We sell equipment for home aquariums of up to 200 litres. Owners of messy fish clean their filters too rarely, so we want an internal aquarium filter with a removable waste cup.

1. Volume: 150,000 a year.
2. Size in use: at most 310 mm tall, with a body at most 85 mm across. From the glass to the tip of the outlet, at most 150 mm.
3. Dry mass with its cord: at most 650 g. It hangs under water on the inside of flat glass and must go up and come off without tools.
4. Duty: day and night in fresh water of 18 to 30 °C.
5. Free flow: 800 L/h with a clean filter, four tank volumes an hour.
6. Heavy waste must drop out before the filter medium. We need room for 150 cm³ of it, visible from outside. It must stay there when the pump stops and when the cup is lifted out.
7. No intake opening wider than 3 mm, to keep small fish out.
8. The cup, filter medium and impeller must be reached by hand, each with less than an eighth of a turn. Opening the cup must not undo another joint.
9. The owner can aim the stream and tilt it through at least 30°. It stays where it is set and survives a 20 N push of a finger.
10. It can draw air through common air tube (4 mm bore, 6 mm outside) with the outlet 100 mm below the surface. The air can be shut off.
11. Supply: 230 V, 50 Hz, plug CEE 7/16, at most 18 W. Class II, IPX8, EN 60335-2-55. A jammed rotor or running dry must not become dangerous.
12. It must stand being lifted out by its top while full of water.

## Design

## What the brief asks of the water and the hand

800 L/h is 222 cm³/s. It must enter slowly enough to spare fish, slow down to drop its waste, and still leave as a jet that can pull in air. These needs compete.

Lifted out full, the body holds a column about 179 mm high on 3,650 mm²: 0.65 L, or 6.4 N. With the cup's own weight I take 7.5 N on the cup's floor. The other load is the 20 N finger on the outlet.

## One column, with the pump on the clean side

| Choice | Taken | Alternative | Why it loses |
|---|---|---|---|
| Cup and sponge | stacked | side by side in 85 mm | two 38 mm bores have 1,130 mm² each, so water rises at 0.20 m/s; the stacked cup's 3,630 mm² gives 0.06 m/s, both before inner parts narrow the way |
| Pump | on top, drawing | at the bottom, pushing | it would chop the waste before it settles, and block the cup's way off |
| Motor and water | wet rotor in a blind well | dry motor with a shaft seal | a rubbing seal would be all that parts water from 230 V, day and night |
| Drive | two-pole synchronous | brushless with a board | electronics would have to live in the same warm resin; the price is straight vanes, since a synchronous rotor starts either way |
| Opening | bayonets, 25° | screw thread | a 2 mm pitch closes only 0.25 mm in an eighth of a turn |
| Head | 59 × 52 mm, close round the motor | round, 75 mm | about 51 cm³ more resin, some 80 g, which breaks the 650 g limit |

## Dropping the waste and keeping it

Water enters through 2.5 mm slots and climbs a riser of 24 mm bore. It meets a loose five-bladed rotor, which throws it outward under the collar's cone. Solids slide off a flared ring, 47 mm across, into still water below. The ring's raised mouth stops them running back when the pump stops.

The riser stands 50 mm above the cup's floor, level with the ring's lower edge. The room round it is (3,630 − 590) mm² × 50 mm = 152 cm³, all of which stays in a lifted cup. A cup 5 mm shorter, with a riser of 28 mm, would hold only 139 cm³ and keep 85 cm³ of it when lifted.

The water goes on through a strainer floor. Ribs hold the sponge 5 mm above it, so the whole lower face takes in water. Lid ribs keep the foam off the pump's inlet.

## Flow against air

The impeller is 28.6 mm across, with six vanes. Its tip speed is π × 0.0286 × 50 = 4.5 m/s. The rotor runs on a fixed 3 mm ceramic shaft in two rubber bushings. It turns freely through 120° before its dog drives the impeller, so the magnet starts unloaded.

The spout narrows to a throat 10 by 9 mm, about 74 mm², and steps out just ahead of the air nipple. At 500 L/h the water runs at 1.9 m/s there and 0.9 m/s at the nozzle's mouth. The difference is ½ × 1,000 × (1.9² − 0.9²) = 1.4 kPa, or 140 mm of water before losses.

That throat costs flow: 800 L/h would need 3.0 m/s, or 0.46 m of head in speed alone. I accepted this to get air without a second pump, but it can't stand against the brief.

## Keeping 230 V dry and cool

Forty sheets of electrical steel make a 20 mm core. Two 115 V coils in series sit on its legs. Everything live is buried in quartz-filled epoxy, and the cord runs straight into it. An 80 °C cut-out lies between the coils, and a 115 °C fuse backs it up.

## Joints that open in the right order

Each bayonet of the canister has two lugs that ride over a detent. The detents are 0.2 mm high at the cup, 0.27 at the grille and 0.45 at the lid. The pump chamber twists 27° into four hooks, past a 0.18 mm detent, and is also held by its squeezed O-ring. Opening the cup with a hand on the head twists it the opening way, so its holding torque must be worked out against the cup's. The grille's lugs stand on spring tongues, which spare the clear cup.

## An outlet that takes a finger

A rubber ring on the spout holds the nozzle's aim. The nozzle's lower edge clicks into racks on the tray, in five positions over 36°. With 20 N at the lip, 93 mm from the pump's axis, the spout's root sees 20 × 75 / 98 mm³ = 15 MPa, against the 40 MPa or so of ABS, but without the notch at its unrounded corner. That, the pump's wall and the tray's pins have to be worked out. A sideways push twists the pump chamber with 20 × 93 mm = 1.9 N·m, which its detent isn't shown to hold.

## Materials and processes at 150,000 a year

| Pieces | Material | Process | What it asks of the shape |
|---|---|---|---|
| Housing, cover | flame-retardant ABS | injection moulding | draft; slides for hooks, cup mounts and cord hole |
| Pump chamber, nozzle, deflector | ABS | injection moulding | bores widen toward their cores |
| Lid, collar, grille, cage, base | ABS | injection moulding | draft; lugs and windows, where there are any, opposite each other, for two slides |
| Sponge chamber, waste cup | clear SAN | injection moulding, polished steel | even wall, gate at a rim |
| Swirl rotor; rotor sleeve | acetal | injection moulding; the sleeve through its magnet | blades must not overlap along the pull |
| Impeller | PP | injection moulding | parted at the vanes' step |
| Bobbins | PBT, 30 % glass, flame-retardant | injection moulding | parted along the length |
| Bushings, cord sleeve | EPDM | compression moulding | simple round sections |
| Suction cups, air cap | TPE | injection moulding | no flash on the lips |
| Laminations | M400-50A, 0.5 mm | stamping, stacked in the die | rounded corners, interlocking dimples |
| Rotor pin | stainless 316 | cold heading | small head |

Bought: cord with plug, wire, terminal pins, cut-out, fuse, resin, magnet, shaft, nylon washers, two O-rings, and a 25 ppi sponge cut to shape.

## Order of assembly

1. Stack the core, fit the wound bobbins, cut-out and fuse.
2. Draw the cord through its sleeve in the housing, solder the leads, and lower the stator over the well.
3. Pour the resin and set the cover's tabs into it while it is wet.
4. Snap the impeller onto the rotor's sleeve. Fit the upper bushing, shaft, washers, rotor and O-ring. Twist on the pump chamber with its bushing.
5. Pin the swirl rotor to the collar, then cement on the cage and sponge chamber. Add the sponge and lid.
6. Cement the base into the cup, lock on the grille, and lock the cup to the collar.
7. Push the pump into the lid. Add the nozzle's ring, the nozzle with its deflector, the air cap and the suction cups.

## Check against the brief

| Need | Verdict |
|---|---|
| 1 Volume | not shown: every made piece is moulded, stamped or headed, but the time to wind, solder, pot and cement must be worked out |
| 2 Size | met: 279 mm tall, 75 mm across, 136 mm from the glass with the tray tilted fully up |
| 3 Mass, mounting | to be tested: about 590 g estimated; three suction cups, no tools |
| 4 Duty | to be tested for life |
| 5 Flow | **missed**: 500 to 530 L/h estimated |
| 6 Waste | room met: 152 cm³, visible, all of it below the riser's top; how much heavy waste drops out and stays is to be tested |
| 7 Intake | met: 2.5 mm |
| 8 Opening | turn met: 25° and 27°; the order of release to be tested |
| 9 Stream | the tray tilts 36°, from 16° down to 20° up, but lies under the stream, whose own 30° isn't shown; that, hold and 20 N on the tray to be tested |
| 10 Air | to be tested: 140 mm before losses; a cap shuts it |
| 11 Electrical | to be tested to EN 60335-2-55, with class II and IPX8: coils rated 15 W together |
| 12 Lifting | met at the cup's lugs, which press on the collar's ABS with about 0.5 MPa of its 40; the hold of the pump's two snap tongues, which carry the full canister, must be worked out; the whole filter to be tested |

Weak spots I accept or leave open:

- For 800 L/h the whole bore from the throat to the nozzle's mouth must grow 800 / 500 = 1.6 times in area, which keeps the suction for air, and the spout, its ring, the nozzle and the tray must grow round it. The pump chamber and impeller must grow too, to a size to be found by test within 18 W and 650 g. None of this is in the model below, which can't be released without it.
- The cup must drop about 52 mm to clear the cage, so the filter is lifted before emptying.
- How hot the housing gets with a jammed rotor or a dry pump, before the cut-out opens, is not known. This needs testing first.
- The potted fuse can't be replaced.
- The swirl rotor stays inside its cemented cage and is rinsed between the posts.
- The thrust washers come loose when the rotor is taken out.

design.py (build123d, millimetres) builds the pieces and their assembly, and ends with product, the parts list, where each made piece names the folder of its shop programs. Its other words: bodies: what moves as one, the first standing still; joins: how the copies of a body hold; joints: a tree, each at 0 in the pose drawn; after: joints that move first; holds_by: the pair that keeps a setting, or hand, or load; lifted: off the floor for this move; flexible: thin and springy; stops: copies that meet at the end of a range; cables: drawn only; order: each copy with the way it comes from, and how far; show: about six seconds of the product at work; stands: false if it is held, hung or bolted down; mounted: what a wall, door or bench holds; comes_out: pulls right out; bends: pressed aside as the other moves; in_place: wound, tied or threaded where it sits; yearly: how many are made in a year; spec: the ratings, loads, sizes and flows of such a product; turn: leaves its place by turning. Part 1 of 2:

FILE: design.py
"""Submersible aquarium filter: a potted pump head on a sponge chamber and a twist-off waste cup."""
import math
from functools import cache

from build123d import *


WALL, DRAFT, SKIRT_DRAFT, PLAY, CEMENT, SLIT = 1.8, 0.55, 1, 0.15, 0.1, 1.3

# Heights of the seams
FOOT_H, CUP_Z, COLLAR_Z, CHAMBER_Z, LID_Z, PUMP_Z, HEAD_Z, COVER_Z = 4, 14.5, 107.5, 131.5, 203.5, 217, 235, 273
CUP_TURN, LID_TURN, CAGE_TURN = -5, 4, 33

# Bayonets of the canister
SOCKET_WALL, SPIGOT_H = 2.5, 9.5
LUG_W, LUG_H, LUG_OUT, TWIST = 11.5, 2.4, 0.9, 25
RAMP_L, RAMP_H, DETENT_R, DETENT_TURN = 3.5, 1.2, 2, 10.2
CUP_DETENT, GRILLE_DETENT, LID_DETENT = 0.2, 0.27, 0.45  # the cup's is the lightest to turn, so that it undoes no other
WINDOW_W, WINDOW_H, ENTRY = 11.9, 2.8, 23  # the entry groove's width in degrees
GRILLE_LUG_Z, CUP_LUG_Z, LID_LUG_Z = 5, 5.5, -7.4  # from each seam

# Grille, base, cup and collar
BAND_R, CUP_R, COLLAR_R, CHAMBER_R, FLOOR_SEAT = 36.5, 36.8, 36.8, 37.5, 0.4
BAND_H, CUP_H, COLLAR_H, CHAMBER_H = CUP_Z - FOOT_H, COLLAR_Z - CUP_Z, CHAMBER_Z - COLLAR_Z, LID_Z - CHAMBER_Z
CUP_BORE, COLLAR_BORE, CHAMBER_BORE = CUP_R - SOCKET_WALL + FLOOR_SEAT, COLLAR_R - SOCKET_WALL, CHAMBER_R - SOCKET_WALL
RISER_R, RISER_BORE, RISER_TOP, FLOOR_Z = 13.5, 12.05, 74, 24
FOOT_AT, FEET, BAND_BORE, SPIGOT_T = 31, 4, 34.2, 1.5
INTAKE_GAP, INTAKE_ROWS = 2.5, [(21, 20, 15), (8, 6, 7)]  # each row's radius, slots and their length
STRAINER_Z, SEAT_R, SEAT_BORE, CHAMBER_LAP, STRAINER_AT, STRAINER_SLOTS = 120, 35.3, 33.5, 6.3, 29.7, 28
DRAINS, DRAIN_AT, DRAIN_R = 3, 5.8, 1.25
DISH_R, DISH_Z, BOSS_R, BOSS_Z = 24.8, 102.5, 3.2, 95

# Cage and swirl rotor
RING_R, RING_Z, MOUTH_R, MOUTH_Z, SLEEVE_Z = 23.7, 75.8, 12.05, 82, 65
TIP_TAPER, TIP_L = 1.8, 4
POSTS, POST_AT, POST_R, PEG_R, PEG_H = 4, 20.6, 2.8, 1.25, 5
SWIRL_R, SWIRL_Z, HUB_R, HUB_H, BLADES, BLADE_PITCH, BLADE_T = 16, 88.8, 3.5, 11.6, 5, 40, 1.1
PIN_R, PIN_L, PIN_HEAD_R, PIN_HEAD_H, KNURL_L, SWIRL_FLOAT = 1.25, 20, 2.2, 1, 6, 0.8
PIN_Z = BOSS_Z - SWIRL_FLOAT - HUB_H
PIN_SECTION = [(0, -PIN_HEAD_H), (PIN_HEAD_R - 0.3, -PIN_HEAD_H), (PIN_HEAD_R, 0.3 - PIN_HEAD_H), (PIN_HEAD_R, 0), (PIN_R + 0.15, 0), (PIN_R, 0.15),
               (PIN_R, PIN_L - 0.4), (PIN_R - 0.2, PIN_L), (0, PIN_L)]

# Sponge and lid
SPONGE_R, SPONGE_Z, SPONGE_TOP, GROOVE_Z, GROOVE_PITCH, GROOVES = 34.2, 125, 193, 138, 11.2, 5
SPONGE_FOOT, SPONGE_SQUEEZE = 1, 3.5  # what the free foam is wider in its seat, and longer than its room
LID_R, LID_H, LID_PEAK, NECK_Z, SOCKET_R, SOCKET_H = 37.3, 7, 9.5, 214.2, 11.5, 11
FLUTES, FLUTE_PITCH, FLUTE_GROUPS, FLUTE_TURN = 15, 3, 6, -3
RIBS, RIB_AT, RIB_L, RIB_T = 6, 23.5, 14, 1.3

# Pump chamber and spout
PUMP_R, RIM_R, RIM_Z, NECK_R, PUMP_BORE, PUMP_FLOOR = 17.3, 18.75, 11, 12.6, 15.85, 1.3
PUMP_H = HEAD_Z - PUMP_Z
EARS, EAR_R, EAR_W, EAR_T, EAR_TWIST = 4, 22, 10, 2, 27
HOOK_IN, HOOK_OUT, HOOK_POST, HOOK_T, HOOK_GAP = 19.3, 24, 8, 2.2, EAR_T + 0.1
PUMP_DETENT, HOOK_PIP_R, HOOK_PIP_TURN, RIM_PIP_R, RIM_PIP_TURN = 0.18, 1, 27, 2.5, 30.7
INLET_R, INLET_L, INLET_GRIP, BARB, TONGUE_W, TONGUE_L, SPIDER_Z, SPOKES = 9.9, 16.5, 0.02, 0.4, 4.8, 11, -0.5, 3
INLET_KEY_W, INLET_KEY_H, EYE_R = 3, 2.5, 7.5
SEAL_BORE, SEAL_CORD, SEAL_SQUEEZE, SEAL_ROOM, SEAL_SEAT, SEAL_STEP = 31, 1.5, 0.27, 2.2, 15.7, 1  # O-ring 31 x 1.5
SPOUT_Z, SPOUT_R, SPOUT_L, TAPER_END = 223.5, 7.8, 49, 34  # the outlet is 15.6 across
THROAT_R, THROAT_FLAT, THROAT_START, THROAT_END, MIXER_R = 5, 4, 12, 21.3, 5.4
GRIP_BORE, GRIP_SEAT, GRIP_AT = 13, 6.7, 45.5  # O-ring 13 x 1.5
NIPPLE_X, NIPPLE_R, NIPPLE_L, CAP_Y, CAP_R, CAP_L = -22.5, 2.25, 25, 17, 4, 13  # for air tube 4 x 6

# Nozzle and deflector
NOZZLE_R, NOZZLE_LAP, DIFFUSER_R = 9.3, 9.5, 6.6
PIVOT_X, PIVOT_R, PLATE_W, PLATE_TOP, PLATE_T = -57.5, 1.4, 38, 10.8, 2.8
PIVOT_L, PAWL_R, RACK_Y, RACK_W, RACK_H, CLICKS = 1.6, 9.8, 9.4, 2, 2.8, range(-9, 28, 9)  # clicks in degrees of tilt
TRAY_H, TRAY_DROP, TRAY_T, TRAY_BACK, TRAY_FRONT, LIP_L, LIP_W, TRAY_TILT = 12.8, 10, 1.6, 9, 20, 33, 58, 7

# Motor head
HEAD_H, HEAD_W, HEAD_BACK, NOSE_X, NOSE_W, NOSE_BULGE, SHOULDER_X = COVER_Z - HEAD_Z, 52, 33.7, -24.4, 26, 1.3, -14.8
COVER_H, CROWN_X, CROWN_R = 6.3, 20, 340
TAB_W, TAB_H, TAB_X, TAB_Y = 6, 2.5, (8, 24), (-7, 7)
MOUNT_W, MOUNT_H, MOUNT_GAP, MOUNT_REACH, MOUNT_PAD = 13, 4.6, 2.7, 5, 0.2
MOUNTS = [(-19.4, 265.4, 0), (19.4, 265.4, 180), (0, 246, 90)]  # y, z and turn
SUCKER_R, SUCKER_H, SUCKER_NECK, SUCKER_HEAD = 9.3, 4.8, 2.3, 4.2
CORD_X, CORD_Z, CORD_D, CORD_HOLE_R = -4.5, 267, 6.2, 4.3

# Motor
WELL_R, WELL_T, WELL_TOP, RESIN_TOP = 8.8, 1.3, 266.5, 272.2
MOTOR_Z, SHEET, SHEETS = 253.5, 0.5, 40
LEG_Y, LEG_W, POLE_R, POLE_STEP, POLE_X, YOKE_X, YOKE_W = 11.5, 8, 10.1, 0.6, -9, 23.9, 6.8
DIMPLE_D, DIMPLE_H, DIMPLE_X = 2.5, 0.25, (-6.3, YOKE_X + YOKE_W / 2)
BOBBIN_L, BOBBIN_T, FLANGE_W, FLANGE_CORNER, STACK_PLAY = 13.4, 1.2, 22, 7, 1.2
TERMINAL_R, TERMINAL_L, TERMINAL_Y, TERMINAL_Z, BLOCK_L = 0.5, 7, 2.2, 15.1, 2.5
CUT_OUT, FUSE_R, FUSE_L = (13.5, 5.4, 2.4), 1.25, 9
MAGNET_R, MAGNET_H, ROTOR_R, ROTOR_BORE, FLANGE_R, ROTOR_FOOT, ROTOR_TOP = 8, 22, 3.2, 1.6, 6, 217.7, 265.5
SHAFT_R, SHAFT_L, BUSH_R, BUSH_H, BUSH_FLOOR, WASHER_T = 1.5, 60, 3, 6, 1.5, 0.5
BUSH_GRIP, POCKET_H, FUNNEL = 0.1, 7, 1.2  # the pockets are deeper than the bushings, which lengthen when they are squeezed
IMPELLER_Z, IMPELLER_R, VANES, VANE_H, DOG_Z, DOG_R, DOG_H, FREE_PLAY = 220, 14.3, 6, 8, 237, 4.8, 3, 120
VANE_TOP_R, VANE_TOP_H = 13.3, 5.5  # the vanes' upper step, inside the housing's spigot
SQUEEZE, HUB_BARB, HUB_BARB_W, MAGNET_CONE = 0.15, 0.35, 3.6, 0.8  # of the cord's sleeve; under the impeller; in the magnet's ends
STACK, MAGNET_Z, KEY = SHEET * SHEETS, MOTOR_Z - MAGNET_H / 2, (11, 2, 1.5)
FLANGE_H = 2 * (MOTOR_Z - HEAD_Z - WALL)
BUSH_Z, UPPER_BUSH_Z = PUMP_Z + SPIDER_Z - POCKET_H, WELL_TOP + POCKET_H
TUBE_W, TUBE_H = LEG_W + 2 * BOBBIN_T, STACK + STACK_PLAY + 2 * BOBBIN_T - 0.2
ON_FLOOR = (Align.CENTER, Align.CENTER, Align.MIN)


def lean(height, angle=DRAFT):
    """What a drafted wall leans over that height."""
    return height * math.tan(math.radians(angle))


def profile(*points, corners=None):
    """A half section (radius, height) to revolve about Z; corners gives the points that are rounded, by number."""
    with BuildSketch(Plane.XZ) as section:
        Polygon(*points, align=None)
        for k, radius in (corners or {}).items():
            fillet(section.vertices().sort_by_distance((*points[k], 0))[0], radius)
    return section.sketch


def sector(inner, outer, start, sweep, z):
    with BuildSketch(Plane.XY.offset(z)) as piece:
        Circle(outer)
        Circle(inner, mode=Mode.SUBTRACT)
        fan = [Vector(2 * outer, 0).rotate(Axis.Z, start + sweep * k / 2) for k in range(3)]
        Polygon((0, 0), *fan, align=None, mode=Mode.INTERSECT)
    return piece.sketch


def lugs(bore, z, ledge=-1):
    """Two bayonet lugs on the spigot that goes into that bore. Each nose has a ramp toward its ledge (-1 below, 1 above), which draws the joint home."""
    nose, face = -LUG_W / 2, z + ledge * LUG_H / 2
    with BuildPart() as lug:
        with BuildSketch(Plane.XY.offset(z)) as plan:
            Circle(bore + LUG_OUT)
            Rectangle(LUG_W, 2 * bore, align=(Align.CENTER, Align.MIN), mode=Mode.INTERSECT)
            fillet(plan.vertices().group_by(Axis.Y)[-1], 0.9)
            Circle(bore - 0.8, mode=Mode.SUBTRACT)
        extrude(amount=LUG_H / 2, both=True)
        with BuildSketch(Plane.XZ):
            Polygon((nose, face), (nose + RAMP_L, face), (nose, face - ledge * RAMP_H), align=None)
        extrude(amount=2 * bore, both=True, mode=Mode.SUBTRACT)
    return PolarLocations(0, 2) * lug.part


def windows(z):
    with BuildPart() as bar:
        with BuildSketch(Plane.XZ), Locations((0, z)):
            RectangleRounded(WINDOW_W, WINDOW_H, 0.6)
        extrude(amount=100, both=True)
    return bar.part


def entries(bore, rim, z, detent):
    """Two grooves from a socket's rim to its windows; the lug rides up a round rib at the end of each, its detent, and drops behind the window's edge."""
    end, floor, start = z + math.copysign(WINDOW_H / 2, z - rim), bore + LUG_OUT + PLAY, TWIST + ENTRY / 2
    slope = lean(abs(end - rim), SKIRT_DRAFT)
    with BuildPart() as rib:
        revolve(profile((0, rim), (DETENT_R - slope, rim), (DETENT_R, end), (0, end)), Axis.Z)
    with BuildPart() as grooves:
        for side in (90, 270):
            revolve(profile((bore - 0.5, rim), (floor + slope, rim), (floor, end), (bore - 0.5, end)).rotate(Axis.Z, side - start), Axis.Z, start - 9)
        with PolarLocations(bore + LUG_OUT - detent + DETENT_R, 2, 90 - DETENT_TURN):
            add(rib.part, mode=Mode.SUBTRACT)
    return grooves.part


def make_base():
    """The cup's floor and riser, cemented against a seat in the cup, which then holds its water."""
    rim, top = CUP_BORE - lean(FLOOR_Z - CUP_Z) - CEMENT, RISER_TOP - FLOOR_Z
    with BuildPart() as base:
        revolve(profile((rim, 0), (rim, -WALL), (RISER_BORE + lean(top), -WALL), (RISER_BORE, top - 1.5), (RISER_BORE + 0.8, top), (RISER_R, top),
                        (RISER_R + lean(top), 0), corners={2: 1.5, 6: 0.8}), Axis.Z)
    return base.part


def make_grille():
    """The band under the cup, with the intake's slots and the feet; it twists off for cleaning."""
    spigot, top = CUP_BORE - PLAY, FLOOR_Z - WALL - PLAY - CUP_Z
    with BuildPart() as grille:
        revolve(profile((0, 0), (spigot - SPIGOT_T, 0), (spigot - SPIGOT_T + lean(top), top), (spigot - lean(top), top), (spigot, 0),
                        (BAND_R, 0), (BAND_R - lean(BAND_H), -BAND_H), (BAND_BORE, -BAND_H), (BAND_BORE - lean(BAND_H - WALL), -WALL), (0, -WALL),
                        corners={1: 0.6, 3: 0.5, 6: 1.8, 8: 0.6}), Axis.Z)
        add(lugs(CUP_BORE, GRILLE_LUG_Z))
        with GridLocations(LUG_W + SLIT, 0, 2, 1):  # each lug stands on a tongue, which gives at the detent and spares the clear cup
            Box(SLIT, 2 * BAND_R, top, align=ON_FLOOR, mode=Mode.SUBTRACT)
        with BuildSketch():
            for radius, count, length in INTAKE_ROWS:
                with PolarLocations(radius, count):
                    SlotOverall(length, INTAKE_GAP)
        extrude(amount=-WALL, mode=Mode.SUBTRACT)
        with BuildPart(mode=Mode.PRIVATE) as foot:
            revolve(profile((0, -CUP_Z), (1, -CUP_Z), (1.9, -BAND_H), (1.9 + lean(BAND_H), -WALL), (0, -WALL)), Axis.Z)
        with PolarLocations(FOOT_AT, FEET):
            add(foot.part)
    return grille.part


def make_waste_cup():  # the even wall leans in toward the top, by the draft of its core
    spigot, top, seat, bore = COLLAR_BORE - PLAY, CUP_H + SPIGOT_H, FLOOR_Z - CUP_Z, CUP_R - SOCKET_WALL
    with BuildPart() as cup:
        revolve(profile((CUP_BORE, 0), (CUP_R, 0), (CUP_R - lean(CUP_H), CUP_H), (spigot, CUP_H), (spigot - lean(SPIGOT_H, SKIRT_DRAFT), top),
                        (spigot - SPIGOT_T - lean(SPIGOT_H), top), (spigot - SPIGOT_T, CUP_H), (bore - lean(CUP_H - 2), CUP_H - 2),
                        (bore - lean(seat), seat), (CUP_BORE - lean(seat), seat), corners={4: 0.5}), Axis.Z)
        add(lugs(COLLAR_BORE, CUP_H + CUP_LUG_Z))
        add(entries(CUP_BORE, 0, GRILLE_LUG_Z, GRILLE_DETENT), mode=Mode.SUBTRACT)
        add(windows(GRILLE_LUG_Z), mode=Mode.SUBTRACT)
    return cup.part


def make_collar():
    floor, dish, boss = STRAINER_Z - COLLAR_Z, DISH_Z - COLLAR_Z, BOSS_Z - COLLAR_Z
    stop, hole = PIN_Z + PIN_L - COLLAR_Z, PIN_R - 0.02  # the pin bottoms in its hole, which sets the rotor's end float
    with BuildPart() as collar:
        revolve(profile(
            (COLLAR_BORE, 0), (COLLAR_R, 0), (COLLAR_R + lean(COLLAR_H), COLLAR_H), (SEAT_R, COLLAR_H), (SEAT_R - lean(COLLAR_H - floor), floor),
            (DISH_R - WALL + lean(floor - dish, SKIRT_DRAFT), floor), (DISH_R - WALL, dish + WALL), (17, dish + WALL), (BOSS_R, boss + 3.8),
            (BOSS_R - 0.2, stop + WALL), (0, stop + WALL), (0, stop), (hole, stop), (hole, boss + 0.5), (hole + 0.3, boss), (BOSS_R - 0.2, boss), (BOSS_R, boss + 2),
            (17.3, dish), (DISH_R, dish), (DISH_R + lean(floor - dish, SKIRT_DRAFT), floor - WALL), (COLLAR_BORE - lean(floor - WALL, SKIRT_DRAFT), floor - WALL),
            corners={5: 1.5, 6: 0.6, 18: 1, 19: 0.6, 20: 0.6}), Axis.Z)
        with BuildSketch(Plane.XY.offset(floor)):  # strainer
            with PolarLocations(STRAINER_AT, STRAINER_SLOTS):
                SlotOverall(6.6, 3.6)
        extrude(amount=-WALL, mode=Mode.SUBTRACT)
        with BuildSketch(Plane.XY.offset(floor)):  # ribs hold the sponge off the strainer, so that its whole face takes in water
            with PolarLocations(STRAINER_AT - 0.5, STRAINER_SLOTS // 2, 180 / STRAINER_SLOTS):
                Rectangle(8, RIB_T)
        extrude(amount=SPONGE_Z - STRAINER_Z, taper=DRAFT)
        with Locations((0, 0, boss)), PolarLocations(DRAIN_AT, DRAINS):  # the jet flushes the dish, and it drains when it is lifted out
            Cylinder(DRAIN_R, dish - boss, align=ON_FLOOR, mode=Mode.SUBTRACT)
        with Locations((0, 0, dish - PEG_H)), PolarLocations(POST_AT, POSTS, CAGE_TURN - CUP_TURN):
            Cone(PEG_R - lean(PEG_H), PEG_R, PEG_H, align=ON_FLOOR)
        add(entries(COLLAR_BORE, 0, CUP_LUG_Z, CUP_DETENT), mode=Mode.SUBTRACT)
        with BuildPart(mode=Mode.SUBTRACT):
            add(windows(CUP_LUG_Z))
            Cylinder(DISH_R + 2, COLLAR_H, mode=Mode.SUBTRACT)
    return collar.part


def make_cage():
    mouth, foot, top = MOUTH_Z - RING_Z, SLEEVE_Z - RING_Z, DISH_Z - RING_Z
    sleeve = RISER_BORE - 0.3
    tip = sleeve - TIP_TAPER  # finds the riser when the cup is offered askew
    ring_underside = [(RING_R, -WALL), (MOUTH_R, mouth - WALL)]
    with BuildPart() as cage:
        with Locations((0, 0, -WALL)), PolarLocations(POST_AT, POSTS):
            Cone(POST_R, POST_R - lean(top + WALL), top + WALL, align=ON_FLOOR)
        revolve(profile((MOUTH_R, -5), (RING_R, -5), *[(r, z + 0.5) for r, z in ring_underside]), Axis.Z, mode=Mode.SUBTRACT)
        revolve(profile((tip - 1.5, foot), (tip, foot), (sleeve, foot + TIP_L), *ring_underside[::-1], (RING_R, 0), (MOUTH_R, mouth), (MOUTH_R - 1.5, mouth),
                        (sleeve - 1.5, foot + TIP_L), corners={1: 0.6, 5: 0.8, 7: 0.6}), Axis.Z)
        with Locations((0, 0, -WALL)), PolarLocations(POST_AT, POSTS):
            Cone(PEG_R + CEMENT + lean(top), PEG_R + CEMENT, top + WALL, align=ON_FLOOR, mode=Mode.SUBTRACT)
    return cage.part


def make_swirl_rotor():
    with BuildPart() as blade:
        with BuildSketch() as plan:
            Polygon((2, -1.1), (SWIRL_R + 1, -8.2), (SWIRL_R + 1, 8.2), (2, 1.1), align=None)
            Circle(SWIRL_R, mode=Mode.INTERSECT)
            fillet(plan.vertices().group_by(Axis.X)[1], 4)
        extrude(amount=HUB_H, both=True)
        Box(3 * SWIRL_R, 2 * SWIRL_R, BLADE_T, rotation=(-BLADE_PITCH, 0, 0), mode=Mode.INTERSECT)
    with BuildPart() as rotor:
        end, bore = HUB_R - lean(HUB_H / 2, SKIRT_DRAFT), PIN_R + PLAY
        revolve(profile((bore + lean(HUB_H), -HUB_H / 2), (end, -HUB_H / 2), (HUB_R, 0), (end, HUB_H / 2), (bore, HUB_H / 2)), Axis.Z)
        with PolarLocations(0, BLADES):
            add(blade.part)
    return rotor.part


def make_rotor_pin():
    with BuildPart() as pin:
        revolve(profile(*PIN_SECTION), Axis.Z)
    return pin.part


def make_sponge_chamber():
    lap, spigot = CHAMBER_LAP, SEAT_R - CEMENT
    with BuildPart() as chamber:
        revolve(profile((SEAT_BORE, -lap), (spigot - lean(lap), -lap), (spigot, 0), (CHAMBER_R - lean(CHAMBER_H), 0), (CHAMBER_R, CHAMBER_H),
                        (CHAMBER_BORE, CHAMBER_H), (CHAMBER_BORE - lean(CHAMBER_H - 2), 2), (SEAT_BORE + lean(lap + 1), 1)), Axis.Z)
        add(entries(CHAMBER_BORE, CHAMBER_H, CHAMBER_H + LID_LUG_Z, LID_DETENT), mode=Mode.SUBTRACT)
        add(windows(CHAMBER_H + LID_LUG_Z), mode=Mode.SUBTRACT)
    return chamber.part


def make_sponge():
    """At its free size: the chamber's spigot squeezes its foot, and the lid's skirt its top, so that no water goes round it."""
    h, foot, seat = SPONGE_TOP + SPONGE_SQUEEZE - SPONGE_Z, SPONGE_R + SPONGE_FOOT, CHAMBER_Z - SPONGE_Z
    with BuildPart() as sponge:
        revolve(profile((0, 0), (foot, 0), (foot, seat - 1), (SPONGE_R, seat), (SPONGE_R, h), (0, h), corners={1: 1.5, 4: 1}), Axis.Z)
        for k in range(GROOVES):
            z = GROOVE_Z - SPONGE_Z + k * GROOVE_PITCH
            revolve(profile((SPONGE_R - 5, z), (SPONGE_R + 1, z - 1.4), (SPONGE_R + 1, z + 1.4), corners={0: 0.3}), Axis.Z, mode=Mode.SUBTRACT)
    return sponge.part


def inlet_keys(play):
    """A bar under the pump's neck: its ends are the two keys that keep the lid from turning."""
    with BuildPart() as bar:
        Cylinder(NECK_R - 0.2 + play, INLET_KEY_H + play, align=(Align.CENTER, Align.CENTER, Align.MAX))
        Box(3 * NECK_R, INLET_KEY_W + 2 * play, 4 * INLET_KEY_H, mode=Mode.INTERSECT)
    return bar.part

def make_lid():
    skirt, foot, neck = CHAMBER_BORE - PLAY, SPONGE_TOP - LID_Z, NECK_Z - LID_Z
    inside, socket = skirt - 1.35, SOCKET_R + WALL
    with BuildPart() as lid:
        with BuildSketch(Plane.XY.offset(LID_PEAK)), PolarLocations(RIB_AT, RIBS):  # ribs that keep the foam off the inlet
            Rectangle(RIB_L, RIB_T)
        extrude(amount=foot - LID_PEAK, taper=DRAFT)
        revolve(profile((socket, LID_PEAK - 1), (LID_R, LID_H - 1), (LID_R, neck), (socket, neck)), Axis.Z, mode=Mode.SUBTRACT)
        revolve(profile(
            (inside, foot), (skirt - lean(-foot, SKIRT_DRAFT), foot), (skirt, 0), (LID_R, 0), (LID_R - lean(LID_H), LID_H), (14.5, LID_PEAK), (14.3, neck),
            (SOCKET_R + lean(SOCKET_H), neck), (SOCKET_R, neck - SOCKET_H), (socket, neck - SOCKET_H), (socket + lean(SOCKET_H), LID_PEAK - WALL),
            (inside - lean(LID_H - foot, SKIRT_DRAFT), LID_H - WALL + 0.3), corners={1: 0.5, 4: 0.9, 6: 0.5, 7: 0.6, 11: 0.6}), Axis.Z)
        add(lugs(CHAMBER_BORE, LID_LUG_Z, ledge=1))
        add(inlet_keys(0.1).moved(Location((0, 0, neck), -LID_TURN)), mode=Mode.SUBTRACT)
        span = FLUTES * FLUTE_PITCH
        with PolarLocations(0, FLUTE_GROUPS), PolarLocations(LID_R + 0.15, FLUTES, FLUTE_TURN - (span - FLUTE_PITCH) / 2, span):
            Cone(0.55, 0.65, LID_H + 1, align=ON_FLOOR, mode=Mode.SUBTRACT)
    return lid.part


SPOUT = Location((0, 0, SPOUT_Z - PUMP_Z), (0, -90, 0))
NIPPLE = Location((NIPPLE_X, 0, SPOUT_Z - PUMP_Z), (90, 0, 0))


def pump_room():
    seal_r, ledge = SEAL_SEAT + SEAL_CORD - SEAL_SQUEEZE, PUMP_H - SEAL_STEP - SEAL_ROOM
    with BuildPart() as room:
        revolve(profile((0, PUMP_FLOOR), (PUMP_BORE - lean(PUMP_H), PUMP_FLOOR), (PUMP_BORE, ledge), (seal_r, ledge),
                        (seal_r, PUMP_H - SEAL_STEP), (seal_r + 0.4, PUMP_H), (0, PUMP_H)), Axis.Z)
    return room.part


def venturi():
    """The spout's bore: a throat, and a step just ahead of the air nipple, behind which the jet draws air."""
    with BuildPart() as bore:
        revolve(profile((0, THROAT_START), (THROAT_R, THROAT_START), (THROAT_R + lean(THROAT_END - THROAT_START), THROAT_END), (0, THROAT_END)), Axis.Z)
        # a flat deepens the step on the nipple's side, so that it draws whichever way the impeller turns
        split(bisect_by=Plane((0, -THROAT_FLAT, THROAT_START), z_dir=(0, 1, lean(1))))
        revolve(profile((0, THROAT_END), (MIXER_R, THROAT_END), (MIXER_R + lean(SPOUT_L - THROAT_END), SPOUT_L), (0, SPOUT_L)), Axis.Z)
    return bore.part.moved(SPOUT)


def bush_pocket():
    """A bushing's pocket as (radius, depth), from its mouth, on which the thrust washer lies, to its floor."""
    bore = BUSH_R - BUSH_GRIP
    return [(bore + 0.2, 0), (bore, 0.4), (bore - lean(POCKET_H), POCKET_H), (0, POCKET_H)]


def make_pump_chamber():
    neck = NECK_Z - PUMP_Z
    spigot, catch = SOCKET_R + INLET_GRIP, neck - SOCKET_H - 0.05  # the inlet's taper grips and seals in the lid's socket
    with BuildPart() as chamber:
        revolve(profile(
            (INLET_R, -INLET_L), (spigot - 0.5, -INLET_L), (spigot, catch), (spigot + lean(SOCKET_H), neck),
            (NECK_R, neck), (NECK_R, -0.3), (PUMP_R, 0.1), (PUMP_R, RIM_Z), (RIM_R, RIM_Z), (RIM_R, PUMP_H),
            (EYE_R + lean(PUMP_H), PUMP_H), (EYE_R, SPIDER_Z), (INLET_R - lean(INLET_L), SPIDER_Z - 1.5), corners={6: 0.8}), Axis.Z)
        with BuildPart():
            add(inlet_keys(0).moved(Pos(0, 0, neck)))
            Cylinder(SOCKET_R - 0.5, PUMP_H, mode=Mode.SUBTRACT)
        barb = profile((spigot - 1, -INLET_L), (spigot - 0.5, -INLET_L), (SOCKET_R + BARB, catch - 0.6), (SOCKET_R + BARB, catch - 0.3),
                       (spigot, catch), (spigot - 1, catch))
        for side in (90, 270):  # two tongues click under the lid's socket, and let go at a firm pull
            revolve(barb.rotate(Axis.Z, side - 14), Axis.Z, 28)
        with Locations((0, 0, -INLET_L)), GridLocations(TONGUE_W + SLIT, 0, 2, 1):
            Box(SLIT, 2 * NECK_R, TONGUE_L, align=ON_FLOOR, mode=Mode.SUBTRACT)
        with BuildSketch(Plane.XY.offset(PUMP_H)):  # bayonet ears
            with PolarLocations(0, EARS), Locations((EAR_R, HOOK_POST - 0.1)):
                Rectangle(10, EAR_W, align=Align.MAX)
            Circle(EAR_R, mode=Mode.INTERSECT)
        extrude(amount=-EAR_T)
        with BuildSketch(Plane.XY.offset(PUMP_H)):  # detent: two pips click past those of the hooks, as the rim springs oval
            with PolarLocations(HOOK_IN - 0.1 - RIM_PIP_R, 2, 90 + RIM_PIP_TURN):
                Circle(RIM_PIP_R)
        extrude(amount=-HOOK_GAP - HOOK_T)
        near, far = GRIP_AT - SEAL_ROOM / 2, GRIP_AT + SEAL_ROOM / 2  # the groove of the nozzle's O-ring
        spout = profile((0, 14), (5.8, 14), (SPOUT_R, TAPER_END), (SPOUT_R, near), (GRIP_SEAT, near), (GRIP_SEAT, far), (SPOUT_R, far),
                        (SPOUT_R, SPOUT_L), (0, SPOUT_L), corners={4: 0.3, 5: 0.3, 7: 0.6})
        revolve(SPOUT * spout, Plane(SPOUT).location.z_axis)
        nipple = profile((0, 0), (3.8, 0), (3.6, 9), (3, 9.5), (2.9, CAP_Y), (NIPPLE_R, CAP_Y),
                         (NIPPLE_R - 0.05, NIPPLE_L - 3.5), (NIPPLE_R + 0.12, NIPPLE_L - 2.5), (NIPPLE_R - 0.1, NIPPLE_L), (0, NIPPLE_L))
        revolve(NIPPLE * nipple, NIPPLE.z_axis)
        revolve(NIPPLE * profile((0, 0), (0.9, 0), (1.25, NIPPLE_L), (0, NIPPLE_L)), NIPPLE.z_axis, mode=Mode.SUBTRACT)
        add([pump_room(), venturi()], mode=Mode.SUBTRACT)
        with BuildSketch(Plane.XY.offset(SPIDER_Z)):  # spider for the lower bushing, its spokes clear of the tongues
            Circle(BUSH_R + 1.4)
            with PolarLocations(7, SPOKES):
                Rectangle(7, 1.3)
        extrude(amount=-POCKET_H - 1.4, taper=DRAFT)
        revolve(profile((0, SPIDER_Z), *[(r, SPIDER_Z - depth) for r, depth in bush_pocket()]), Axis.Z, mode=Mode.SUBTRACT)
    return chamber.part


def make_air_cap():
    with BuildPart() as cap:
        with BuildSketch(Plane.XZ):
            with BuildLine():
                Polyline((0, CAP_L), (0, CAP_L - 3.5), (NIPPLE_R - 0.3, CAP_L - 4.5), (NIPPLE_R - 0.15, 0), (CAP_R, 0), (CAP_R - 0.2, CAP_L - 5.5))
                RadiusArc((CAP_R - 0.2, CAP_L - 5.5), (0.5, CAP_L), -6.5)
                Line((0.5, CAP_L), (0, CAP_L))
            make_face()
        revolve(axis=Axis.Z)
    return cap.part


def nozzle_bore():
    shoulder = PIVOT_X + SPOUT_L
    with BuildPart() as bore:
        revolve(profile((0, shoulder), (DIFFUSER_R, shoulder), (DIFFUSER_R + 0.5, PLATE_T), (0, PLATE_T)), Axis.Z)
    return bore.part


def plate_section():
    """The nozzle's plate about the pivot; its pointed lower edge is the tray's pawl."""
    half = [(0.15, -PAWL_R), (0.85, 0.45 - PAWL_R), (PLATE_T / 2, 1.85 - PAWL_R), (PLATE_T / 2, PLATE_TOP)]
    with BuildSketch() as section:
        Polygon(*half, *[(-x, y) for x, y in half[::-1]], align=None)
    return section.sketch


def make_nozzle():
    """Along Z from the pivot, with the flow; its socket goes over the spout."""
    shoulder, socket = PIVOT_X + SPOUT_L, SPOUT_R + 0.1
    mouth = shoulder - NOZZLE_LAP
    with BuildPart() as nozzle:
        with BuildSketch(Plane.ZX):
            add(plate_section())
        extrude(amount=PLATE_W / 2, both=True)
        fillet(nozzle.edges().filter_by(Axis.Z).group_by(Axis.X)[-1], 1)
        Cylinder(PIVOT_R - 0.1, PLATE_W + 2 * PIVOT_L, rotation=(90, 0, 0))
        chamfer(nozzle.edges().filter_by(GeomType.CIRCLE).filter_by(lambda e: abs(e.arc_center.Y) > PLATE_W / 2 + 0.5), 0.3)
        revolve(profile((0, shoulder), (socket, shoulder), (socket + lean(NOZZLE_LAP), mouth + 1.2), (socket + 0.5, mouth),
                        (NOZZLE_R, mouth), (NOZZLE_R + lean(-mouth), 0), (0, 0)), Axis.Z)
        add(nozzle_bore(), mode=Mode.SUBTRACT)
    return nozzle.part


def rack(y, width, keep):
    """A notch for each click of the pawl, between two stops; it is parted at the first notch."""
    with BuildPart() as strip:
        with BuildSketch(Plane.XZ.offset(y)):
            with Locations((0.5, -TRAY_DROP)):
                Trapezoid(2 * TRAY_BACK - 1, RACK_H, 55, align=(Align.CENTER, Align.MIN))
            for tilt in CLICKS:
                add(plate_section(), rotation=tilt - TRAY_TILT, mode=Mode.SUBTRACT)
        extrude(amount=width / 2, both=True)
        split(bisect_by=Plane.YZ.offset(PAWL_R * math.sin(math.radians(CLICKS[0] - TRAY_TILT))), keep=keep)
    return strip.part


def make_deflector():
    """About its pivot, with the lip toward -X."""
    inside, floor = PLATE_W / 2 + PLAY, -TRAY_DROP - TRAY_T
    outside = inside + TRAY_T
    with BuildPart() as side:
        with BuildSketch(Plane.XZ.offset(inside - 1)) as outline:
            Polygon((-TRAY_FRONT, floor), (TRAY_BACK, floor), (TRAY_BACK - 1, PLATE_TOP - 1), (0.3 - TRAY_FRONT, TRAY_H), align=None)
            fillet(outline.vertices().sort_by(Axis.Y)[-1], 4.5)
            fillet(outline.vertices().sort_by(Axis.X)[-2], 6)
            Circle(PIVOT_R, mode=Mode.SUBTRACT)
        extrude(amount=TRAY_T + 2)
        with BuildSketch(Plane.YZ):
            Polygon((-outside, floor), (lean(-floor) - inside, floor), (-inside - lean(TRAY_H), TRAY_H), (lean(TRAY_H - floor) - outside, TRAY_H), align=None)
        extrude(amount=LIP_L, both=True, mode=Mode.INTERSECT)
    with BuildPart() as tray:
        with BuildSketch(Plane.XY.offset(floor)) as plan:
            with BuildLine():
                half = [(4.5 - LIP_L, LIP_W / 2), (-TRAY_FRONT - 1, outside), (TRAY_BACK, outside)]
                Polyline(*half, *[(x, -y) for x, y in half[::-1]])
                ThreePointArc((half[0][0], -LIP_W / 2), (-LIP_L, 0), half[0])
            make_face()
            fillet(plan.vertices().group_by(Axis.X)[0], 1.5)
            with Locations((TRAY_BACK, 0)):  # room for the nozzle's tube
                RectangleRounded(2 * TRAY_BACK, 14, 4, mode=Mode.SUBTRACT)
        extrude(amount=TRAY_T, dir=(0, 0, 1))
        add(side.part)
        mirror(side.part, Plane.XZ)
        add([rack(RACK_Y, RACK_W, Keep.TOP), rack(-RACK_Y, RACK_W, Keep.TOP), rack(0, 2 * RACK_W, Keep.BOTTOM)])  # two racks, and the front stop between them
    return tray.part


def head_body(inset, z, height):
    """The head's plan, so far inside its outer face, drawn up or down from z with draft."""
    with BuildPart() as body:
        with BuildSketch(Plane.XY.offset(z)) as plan:
            with BuildLine():
                half = [(NOSE_X, -NOSE_W / 2), (SHOULDER_X, -HEAD_W / 2), (HEAD_BACK, -HEAD_W / 2)]
                Polyline(*half, *[(x, -y) for x, y in half[::-1]])
                ThreePointArc((NOSE_X, NOSE_W / 2), (NOSE_X - NOSE_BULGE, 0), half[0])
            make_face()
            if inset:
                offset(amount=-inset, kind=Kind.INTERSECTION)
            fillet(plan.vertices().group_by(Axis.X)[1], 9 - inset)
            fillet(plan.vertices().group_by(Axis.X)[-1], max(1.8 - inset, 1.1))
        extrude(amount=abs(height), dir=(0, 0, height))
        draft(body.faces().sort_by(Axis.Z)[1:-1], Plane((0, 0, z), z_dir=(0, 0, height)), DRAFT)
    return body.part


def head_room():
    with BuildPart() as room:
        add(head_body(WALL, HEAD_H, WALL - HEAD_H))
        fillet(room.edges().group_by(Axis.Z)[0], 0.5)
    return room.part


MOUNT_PLACES = [Pos(HEAD_BACK, y, z - HEAD_Z) * Plane.YZ.location * Rot(0, 0, turn) for y, z, turn in MOUNTS]
CORD_PLACE = Location((CORD_X, HEAD_W / 2 - lean(COVER_Z - CORD_Z), CORD_Z - HEAD_Z), (-90, 0, 0))


def mount_pocket(length):
    """The room for a suction cup's head, open toward -X."""
    with BuildPart() as pocket:
        with BuildSketch(Plane.YZ.offset(-MOUNT_REACH)), Locations((0, MOUNT_PAD + MOUNT_GAP / 2)):
            Rectangle(MOUNT_W - 2.8, MOUNT_GAP)
        mouth = pocket.pending_faces[0]
        extrude(amount=MOUNT_REACH + SUCKER_HEAD + 0.3, taper=DRAFT)
        extrude(mouth, -length)
    return pocket.part


def mount():
    with BuildPart() as block:
        with BuildSketch(Plane.XY.offset(-1.2)), Locations((0.5, 0)):
            Rectangle(2 * MOUNT_REACH + 1, MOUNT_W)
        extrude(amount=MOUNT_H + 1.2, taper=1)
        with BuildSketch(Plane.XY.offset(MOUNT_GAP - 0.5)):  # a keyhole whose waist keeps the neck
            Circle(SUCKER_NECK)
            Polygon((0, -1.8), (0, 1.8), (-2.4, 1.8), (-MOUNT_REACH - 0.5, 3.6), (-MOUNT_REACH - 0.5, -3.6), (-2.4, -1.8), align=None)
        extrude(amount=MOUNT_H, mode=Mode.SUBTRACT)
        add(mount_pocket(1), mode=Mode.SUBTRACT)
    return block.part


def hook():
    """A shelf for an ear of the pump chamber, hung from a wall outside it and from the post that stops it."""
    with BuildPart() as slot:
        with BuildSketch(Plane.YZ) as side:
            Polygon((0, 0), (0, -HOOK_GAP - 0.5), (1.5, -HOOK_GAP), (HOOK_POST, -HOOK_GAP), (HOOK_POST, 0), align=None)
            fillet(side.vertices().sort_by_distance((HOOK_POST, -HOOK_GAP, 0))[0], 0.3)
        extrude(amount=HOOK_OUT, dir=(1, 0, 0))
        reach = EAR_R + PLAY
        revolve(profile((0, 0), (reach, 0), (reach, 0.3 - HOOK_GAP), (reach - 0.8, -HOOK_GAP - 0.5), (0, -HOOK_GAP - 0.5)), Axis.Z, mode=Mode.INTERSECT)
    with BuildPart() as block:
        with BuildSketch():
            Circle(HOOK_OUT)
            Circle(HOOK_IN, mode=Mode.SUBTRACT)
            Rectangle(HOOK_OUT + 1, HOOK_POST + HOOK_T, align=Align.MIN, mode=Mode.INTERSECT)
            with PolarLocations(HOOK_IN - 0.1 - PUMP_DETENT + HOOK_PIP_R, 1, HOOK_PIP_TURN):
                Circle(HOOK_PIP_R)
        extrude(amount=-HOOK_GAP - HOOK_T, taper=DRAFT)
        add(slot.part, mode=Mode.SUBTRACT)
    return block.part


@cache
def make_housing():
    well, pocket, pilot = WELL_TOP - HEAD_Z, UPPER_BUSH_Z - HEAD_Z, -SEAL_STEP - SEAL_ROOM - 2.3
    with BuildPart() as housing:
        add(head_body(0, HEAD_H, -HEAD_H))
        fillet(housing.edges().group_by(Axis.Z)[0], 0.8)
        with Locations(*MOUNT_PLACES):
            add(mount())
        add(head_room(), mode=Mode.SUBTRACT)
        with BuildSketch(Plane.XY.offset(WALL)), Locations(*[(x, 0) for x in DIMPLE_X]):  # the stator lies on two ribs, and the well centres its poles
            Rectangle(RIB_T, 2 * LEG_Y + LEG_W)
        extrude(amount=MOTOR_Z - STACK / 2 - HEAD_Z - WALL, taper=DRAFT)
        bore = [(WELL_R, 0), (WELL_R - lean(well), well), *[(r, well + depth) for r, depth in bush_pocket()]]  # rotor well
        revolve(profile((0, 0), (WELL_R + WELL_T, 0), (WELL_R + WELL_T - lean(well + 1.4), well + 1.4), (BUSH_R + 1.3, well + 1.4),
                        (BUSH_R + 1.2, pocket + 1.4), (0, pocket + 1.4)), Axis.Z)
        revolve(profile((0, 0), *bore), Axis.Z, mode=Mode.SUBTRACT)
        revolve(profile((SEAL_SEAT - 1.5, 0), (SEAL_SEAT - 1.4, pilot), (SEAL_SEAT - 0.4, pilot), (SEAL_SEAT, pilot + 1.5), (SEAL_SEAT, -SEAL_STEP),
                        (SEAL_SEAT + 1, -SEAL_STEP), (SEAL_SEAT + 1, 0)), Axis.Z)  # the O-ring is stretched over this spigot
        with PolarLocations(0, EARS):
            add(hook())
        with Locations(CORD_PLACE):
            Cylinder(CORD_HOLE_R, 4 * WALL, mode=Mode.SUBTRACT)
    return housing.part


def dome(inset, bottom, top):
    with BuildPart() as body:
        add(head_body(inset, bottom, 2 * COVER_H))
        with BuildSketch(Plane.XZ.offset(-HEAD_W)):
            with Locations((0, top)):
                Rectangle(2 * HEAD_W, 4 * COVER_H)
            with Locations((CROWN_X, top - CROWN_R)):
                Circle(CROWN_R, mode=Mode.SUBTRACT)
        extrude(amount=2 * HEAD_W, mode=Mode.SUBTRACT)
    return body.part


@cache
def make_cover():
    with BuildPart() as cover:
        add(dome(0, 0, COVER_H))
        fillet(cover.faces().sort_by(Axis.Z)[-1].edges(), 1.2)
        with BuildPart():  # tabs dip into the wet resin, and the air leaves between them
            with BuildSketch():
                with Locations(*[(x, 0) for x in TAB_X]):
                    Rectangle(TAB_W, 2 * HEAD_W)
                with Locations(*[(0, y) for y in TAB_Y]):
                    Rectangle(2 * HEAD_W, TAB_W)
            extrude(amount=-TAB_H)
            add(head_body(WALL + CEMENT, 0, -TAB_H), mode=Mode.INTERSECT)
        add(dome(WALL + 1.3, -TAB_H, COVER_H - WALL), mode=Mode.SUBTRACT)
    return cover.part


def make_suction_cup():
    """Along Z from the mount's face."""
    under = MOUNT_PAD + MOUNT_GAP - MOUNT_H
    with BuildPart() as cup:
        with BuildSketch(Plane.XZ):
            with BuildLine():
                Polyline((0, SUCKER_H - 2.2), (0, under - MOUNT_GAP + 0.1), (SUCKER_HEAD, under - MOUNT_GAP + 0.1), (SUCKER_HEAD, under),
                         (SUCKER_NECK + 0.05, under), (SUCKER_NECK + 0.05, 0), (3.6, 0))
                SagittaArc((3.6, 0), (SUCKER_R, SUCKER_H - 0.7), -0.35)
                Polyline((SUCKER_R, SUCKER_H - 0.7), (SUCKER_R, SUCKER_H), (SUCKER_R - 0.4, SUCKER_H))
                TangentArc((0, SUCKER_H - 2.2), (SUCKER_R - 0.4, SUCKER_H), tangent=(1, 0))
            make_face()
        revolve(axis=Axis.Z)
    return cup.part


def make_cord_sleeve():
    flange, waist, bore = CORD_HOLE_R + 1.1, CORD_HOLE_R + SQUEEZE, CORD_D / 2 - SQUEEZE
    with BuildPart() as sleeve:
        revolve(profile((bore, -WALL - 1.6), (flange - 0.8, -WALL - 1.6), (flange, -WALL - 0.5), (flange, -WALL), (waist, -WALL), (waist, 0),
                        (flange, 0), (flange, 1.5), (bore + 1.6, 2), (bore + 1.1, 9), (bore, 9)), Axis.Z)
    return sleeve.part


def lamination_plan():
    with BuildSketch() as plan:
        with Locations((POLE_X, 0)):
            RectangleRounded(YOKE_X + YOKE_W - POLE_X, 2 * LEG_Y + LEG_W, 1, align=(Align.MIN, Align.CENTER))
        with Locations((YOKE_X, 0)):
            RectangleRounded(2 * YOKE_X, 2 * LEG_Y - LEG_W, 0.3, align=(Align.MAX, Align.CENTER), mode=Mode.SUBTRACT)
        Circle(POLE_R, mode=Mode.SUBTRACT)
        for start in (30, 210):  # the wider half of each pole's gap parks the magnet where it can start
            add(sector(1, POLE_R + POLE_STEP, start, 55, 0), mode=Mode.SUBTRACT)
    return plan.sketch


DIMPLES = [(x, y) for x in DIMPLE_X for y in (LEG_Y + 0.5, -LEG_Y - 0.5)]


def make_lamination():
    """The die presses each sheet's half-sheared dimples into the pits of the next, and counts the sheets off into a closed pack."""
    with BuildPart() as sheet:
        extrude(lamination_plan(), SHEET)
        with Locations(*DIMPLES):
            Cylinder(DIMPLE_D / 2, SHEET + DIMPLE_H, align=ON_FLOOR)
            Cylinder(DIMPLE_D / 2 - 0.01, DIMPLE_H, align=ON_FLOOR, mode=Mode.SUBTRACT)
    return sheet.part


def bobbin_bore():
    """With room for the sheets' coat and burr, and a lead-in at the end that goes over the leg first."""
    with BuildPart() as bore:
        for x, wider in ((-BOBBIN_L / 2, 0), (BOBBIN_L / 2 - 0.8, 2 * lean(BOBBIN_L)), (BOBBIN_L / 2, 1)):
            with BuildSketch(Plane.YZ.offset(x)):
                Rectangle(LEG_W + 0.4 + wider, STACK + STACK_PLAY + wider)
        loft(ruled=True)
    return bore.part


TERMINALS = [Location((0.3 - BOBBIN_L / 2, y, TERMINAL_Z), (0, -90, 0)) for y in (TERMINAL_Y, -TERMINAL_Y)]

def make_bobbin():
    """Along X about its middle."""
    with BuildPart() as bobbin:
        with BuildSketch(Plane.XZ), GridLocations(BOBBIN_L - BOBBIN_T, 0, 2, 1):
            Rectangle(BOBBIN_T, FLANGE_H + 1)
        extrude(amount=FLANGE_W / 2, both=True, taper=DRAFT)
        with BuildSketch(Plane.YZ):
            RectangleRounded(FLANGE_W, FLANGE_H, FLANGE_CORNER)
        extrude(amount=BOBBIN_L, both=True, mode=Mode.INTERSECT)
        with BuildSketch(Plane.XZ):
            Rectangle(BOBBIN_L - BOBBIN_T, TUBE_H)
        extrude(amount=TUBE_W / 2, both=True, taper=DRAFT)
        add(bobbin_bore(), mode=Mode.SUBTRACT)
        with Locations((0.5 - BOBBIN_L / 2, 0, TERMINAL_Z)):  # block for the terminal pins
            Box(BLOCK_L + 0.5, 2 * TERMINAL_Y + 3, 2.8, align=(Align.MAX, Align.CENTER, Align.CENTER))
        with Locations(*TERMINALS):
            Cylinder(TERMINAL_R - 0.005, BLOCK_L + 1, align=ON_FLOOR, mode=Mode.SUBTRACT)
        with Locations((-BOBBIN_L / 2, TUBE_W / 2, TUBE_H / 2)):  # slot for the winding's start
            Box(3 * BOBBIN_T, FLANGE_W, 1, align=(Align.CENTER, Align.MIN, Align.MIN), mode=Mode.SUBTRACT)
    return bobbin.part


def make_terminal():
    with BuildPart() as pin:
        Cylinder(TERMINAL_R, TERMINAL_L, align=ON_FLOOR)
    return pin.part


def make_coil():
    with BuildPart() as coil:
        with BuildSketch(Plane.YZ):
            RectangleRounded(FLANGE_W - 1, FLANGE_H - 1, FLANGE_CORNER - 0.5)
            Rectangle(TUBE_W, TUBE_H, mode=Mode.SUBTRACT)
        extrude(amount=BOBBIN_L / 2 - BOBBIN_T, both=True)
    return coil.part


def make_cut_out():
    with BuildPart() as switch:
        Box(*CUT_OUT, align=ON_FLOOR)
        fillet(switch.edges().filter_by(Axis.X), 1)
    return switch.part


def make_fuse():
    with BuildPart() as fuse:
        Cylinder(FUSE_R, FUSE_L, rotation=(90, 0, 0))
    return fuse.part


COIL_X = YOKE_X - BOBBIN_L / 2 - 0.3
COIL_PLACES = [Pos(COIL_X, y, MOTOR_Z) for y in (LEG_Y, -LEG_Y)]
TERMINAL_PLACES = [coil * pin for coil in COIL_PLACES for pin in TERMINALS]
CUT_OUT_PLACE = Pos(COIL_X, 0, MOTOR_Z + FLANGE_H / 2 - CUT_OUT[2] - 0.12)  # cradled and taped in the valley between both coils, where it is hottest
FUSE_PLACE = Pos(COIL_X - BOBBIN_L / 2 - FUSE_R + 0.02, -LEG_Y - 1.5, MOTOR_Z + STACK / 2 + FUSE_R + 0.1)  # on the core, under a terminal block


def make_potting():
    # the resin also closes on the cord and the leads, and soaks the gaps round the coils
    with BuildPart() as resin:
        add(head_room())
        split(bisect_by=Plane.XY.offset(RESIN_TOP - HEAD_Z), keep=Keep.BOTTOM)
        Cylinder(WELL_R + 0.3, WELL_TOP - HEAD_Z + 0.7, align=ON_FLOOR, mode=Mode.SUBTRACT)
        Cylinder(BUSH_R + 0.5, HEAD_H, align=ON_FLOOR, mode=Mode.SUBTRACT)
        extrude(lamination_plan().moved(Pos(0, 0, MOTOR_Z - HEAD_Z)), STACK / 2, both=True, mode=Mode.SUBTRACT)
        for place in COIL_PLACES:
            with BuildSketch(Plane.YZ.offset(place.position.X)), Locations((place.position.Y, MOTOR_Z - HEAD_Z)):
                RectangleRounded(FLANGE_W, FLANGE_H, FLANGE_CORNER)
            extrude(amount=BOBBIN_L / 2, both=True, mode=Mode.SUBTRACT)
        stator = [Pos(0, 0, MOTOR_Z + STACK / 2 - SHEET) * make_lamination(), *[place * make_bobbin() for place in COIL_PLACES],
                  *[place * make_terminal() for place in TERMINAL_PLACES], CUT_OUT_PLACE * make_cut_out(), FUSE_PLACE * make_fuse()]
        for part in (make_housing(), Pos(0, 0, HEAD_H) * make_cover(), CORD_PLACE * make_cord_sleeve(), *[Pos(0, 0, -HEAD_Z) * part for part in stator]):
            add(part, mode=Mode.SUBTRACT)
    return resin.part


def magnet_bore():
    """As (radius, height): the sleeve shrinks lengthwise into the cone at each end, which centres and clamps the magnet."""
    mouth = ROTOR_R + MAGNET_CONE
    return [(mouth, 0), (ROTOR_R, MAGNET_CONE), (ROTOR_R, MAGNET_H - MAGNET_CONE), (mouth, MAGNET_H)]


def make_magnet():
    with BuildPart() as magnet:
        revolve(profile(*magnet_bore(), (MAGNET_R, MAGNET_H), (MAGNET_R, 0)), Axis.Z)
        with Locations((0, 0, 0), (0, 0, MAGNET_H - KEY[2])):  # slots that the sleeve's plastic fills
            Box(*KEY, align=ON_FLOOR, mode=Mode.SUBTRACT)
    return magnet.part


def make_rotor_sleeve():
    """Moulded through the magnet, with a flange and a key at both of its ends."""
    foot, top, barb = ROTOR_FOOT - MAGNET_Z, ROTOR_TOP - MAGNET_Z, ROTOR_R + PLAY + HUB_BARB
    catch, flange = IMPELLER_Z - 0.1 - MAGNET_Z, DOG_Z + DOG_H + 0.3 - MAGNET_Z
    with BuildPart() as sleeve:
        revolve(profile((0, foot), (ROTOR_R - 0.2, foot), (barb, catch - 0.5), (barb, catch), (0, catch)), Axis.Z)
        Box(3 * barb, HUB_BARB_W, -3 * foot, mode=Mode.INTERSECT)  # flats, so that the closed barb passes the impeller's bore
        revolve(profile((0, foot), (ROTOR_R - 0.3, foot), (ROTOR_R, foot + 1), (ROTOR_R, flange), (FLANGE_R, flange), (FLANGE_R, 0), *magnet_bore(),
                        (FLANGE_R, MAGNET_H), (FLANGE_R, top), (0, top)), Axis.Z)
        extrude(sector(ROTOR_R - 0.5, DOG_R, FREE_PLAY / 4 - 90, 180 - FREE_PLAY / 2, flange), DOG_H, dir=(0, 0, -1))  # drive dog
        with Locations((0, 0, 0), (0, 0, MAGNET_H - KEY[2])):
            Box(*KEY, align=ON_FLOOR)
        Hole(ROTOR_BORE)
        with Locations((0, 0, foot)):  # the slit lets the barb spring in
            Box(SLIT, 10, 10, align=ON_FLOOR, mode=Mode.SUBTRACT)
    return sleeve.part


def make_impeller():
    top, bore = DOG_Z - IMPELLER_Z, ROTOR_R + PLAY
    with BuildPart() as impeller:
        revolve(profile((bore, 0), (DOG_R, 0), (DOG_R + lean(VANE_H), VANE_H), (DOG_R, top), (bore + lean(top), top)), Axis.Z)
        for tip, height in ((IMPELLER_R, -VANE_H), (VANE_TOP_R, VANE_TOP_H)):
            with BuildSketch(Plane.XY.offset(VANE_H)), PolarLocations(DOG_R - 0.5, VANES):
                Rectangle(tip - DOG_R + 0.5, 1.4, align=(Align.MIN, Align.CENTER))
            extrude(amount=height, taper=DRAFT)
        extrude(sector(bore + lean(top), DOG_R, 90 + FREE_PLAY / 4, 180 - FREE_PLAY / 2, top), DOG_H, dir=(0, 0, 1))  # the tab that the dog drives
    return impeller.part


def make_bushing():
    """Its mouth is a funnel, which finds the shaft when the pump chamber goes back on."""
    bore = SHAFT_R - BUSH_GRIP
    with BuildPart() as bushing:
        revolve(profile((0, 0), (BUSH_R, 0), (BUSH_R, BUSH_H), (bore + FUNNEL, BUSH_H), (bore, BUSH_H - FUNNEL), (bore, BUSH_FLOOR), (0, BUSH_FLOOR),
                        corners={1: 0.6}), Axis.Z)
    return bushing.part


def make_shaft():
    with BuildPart() as shaft:
        Cylinder(SHAFT_R, SHAFT_L, align=ON_FLOOR)
        chamfer(shaft.edges().filter_by(GeomType.CIRCLE), 0.3)
    return shaft.part


def make_washer():
    with BuildPart() as washer:
        Cylinder(3.5, WASHER_T, align=ON_FLOOR)
        Hole(1.6)
    return washer.part


def make_o_ring(bore):
    with BuildPart() as ring:
        Torus((bore + SEAL_CORD) / 2, SEAL_CORD / 2)
    return ring.part


def make_plug():  # CEE 7/16
    with BuildPart() as plug:
        for z, width, thickness in ((0, 35.3, 13.7), (18, 35.3, 13.7), (34, 17, 10)):
            with BuildSketch(Plane.XY.offset(z)) as outline:
                w, t = width / 2 + 0.4, thickness / 2
                Polygon((-w, 0), (5 - w, -t), (w - 5, -t), (w, 0), (w - 5, t), (5 - w, t), align=None)
                fillet(outline.vertices(), 2)
        loft(ruled=True)
        with Locations((0, 0, 34)):
            Cone(4.9, 4, 18, align=ON_FLOOR)
        with PolarLocations(9.3, 2), Locations(Rot(0, 1.66, 0) * Pos(0, 0, -19)):  # the pins lean together, to 17.5 at their tips
            Cylinder(2, 20, align=ON_FLOOR)
    return plug.part


BEHIND = Vector(1, 0).rotate(Axis.Z, 54)
PLUG_AT = BEHIND * 60 + Vector(0, 0, 6.85)
PLUG_PLACE = Plane(PLUG_AT, x_dir=BEHIND.rotate(Axis.Z, 90), z_dir=BEHIND).location
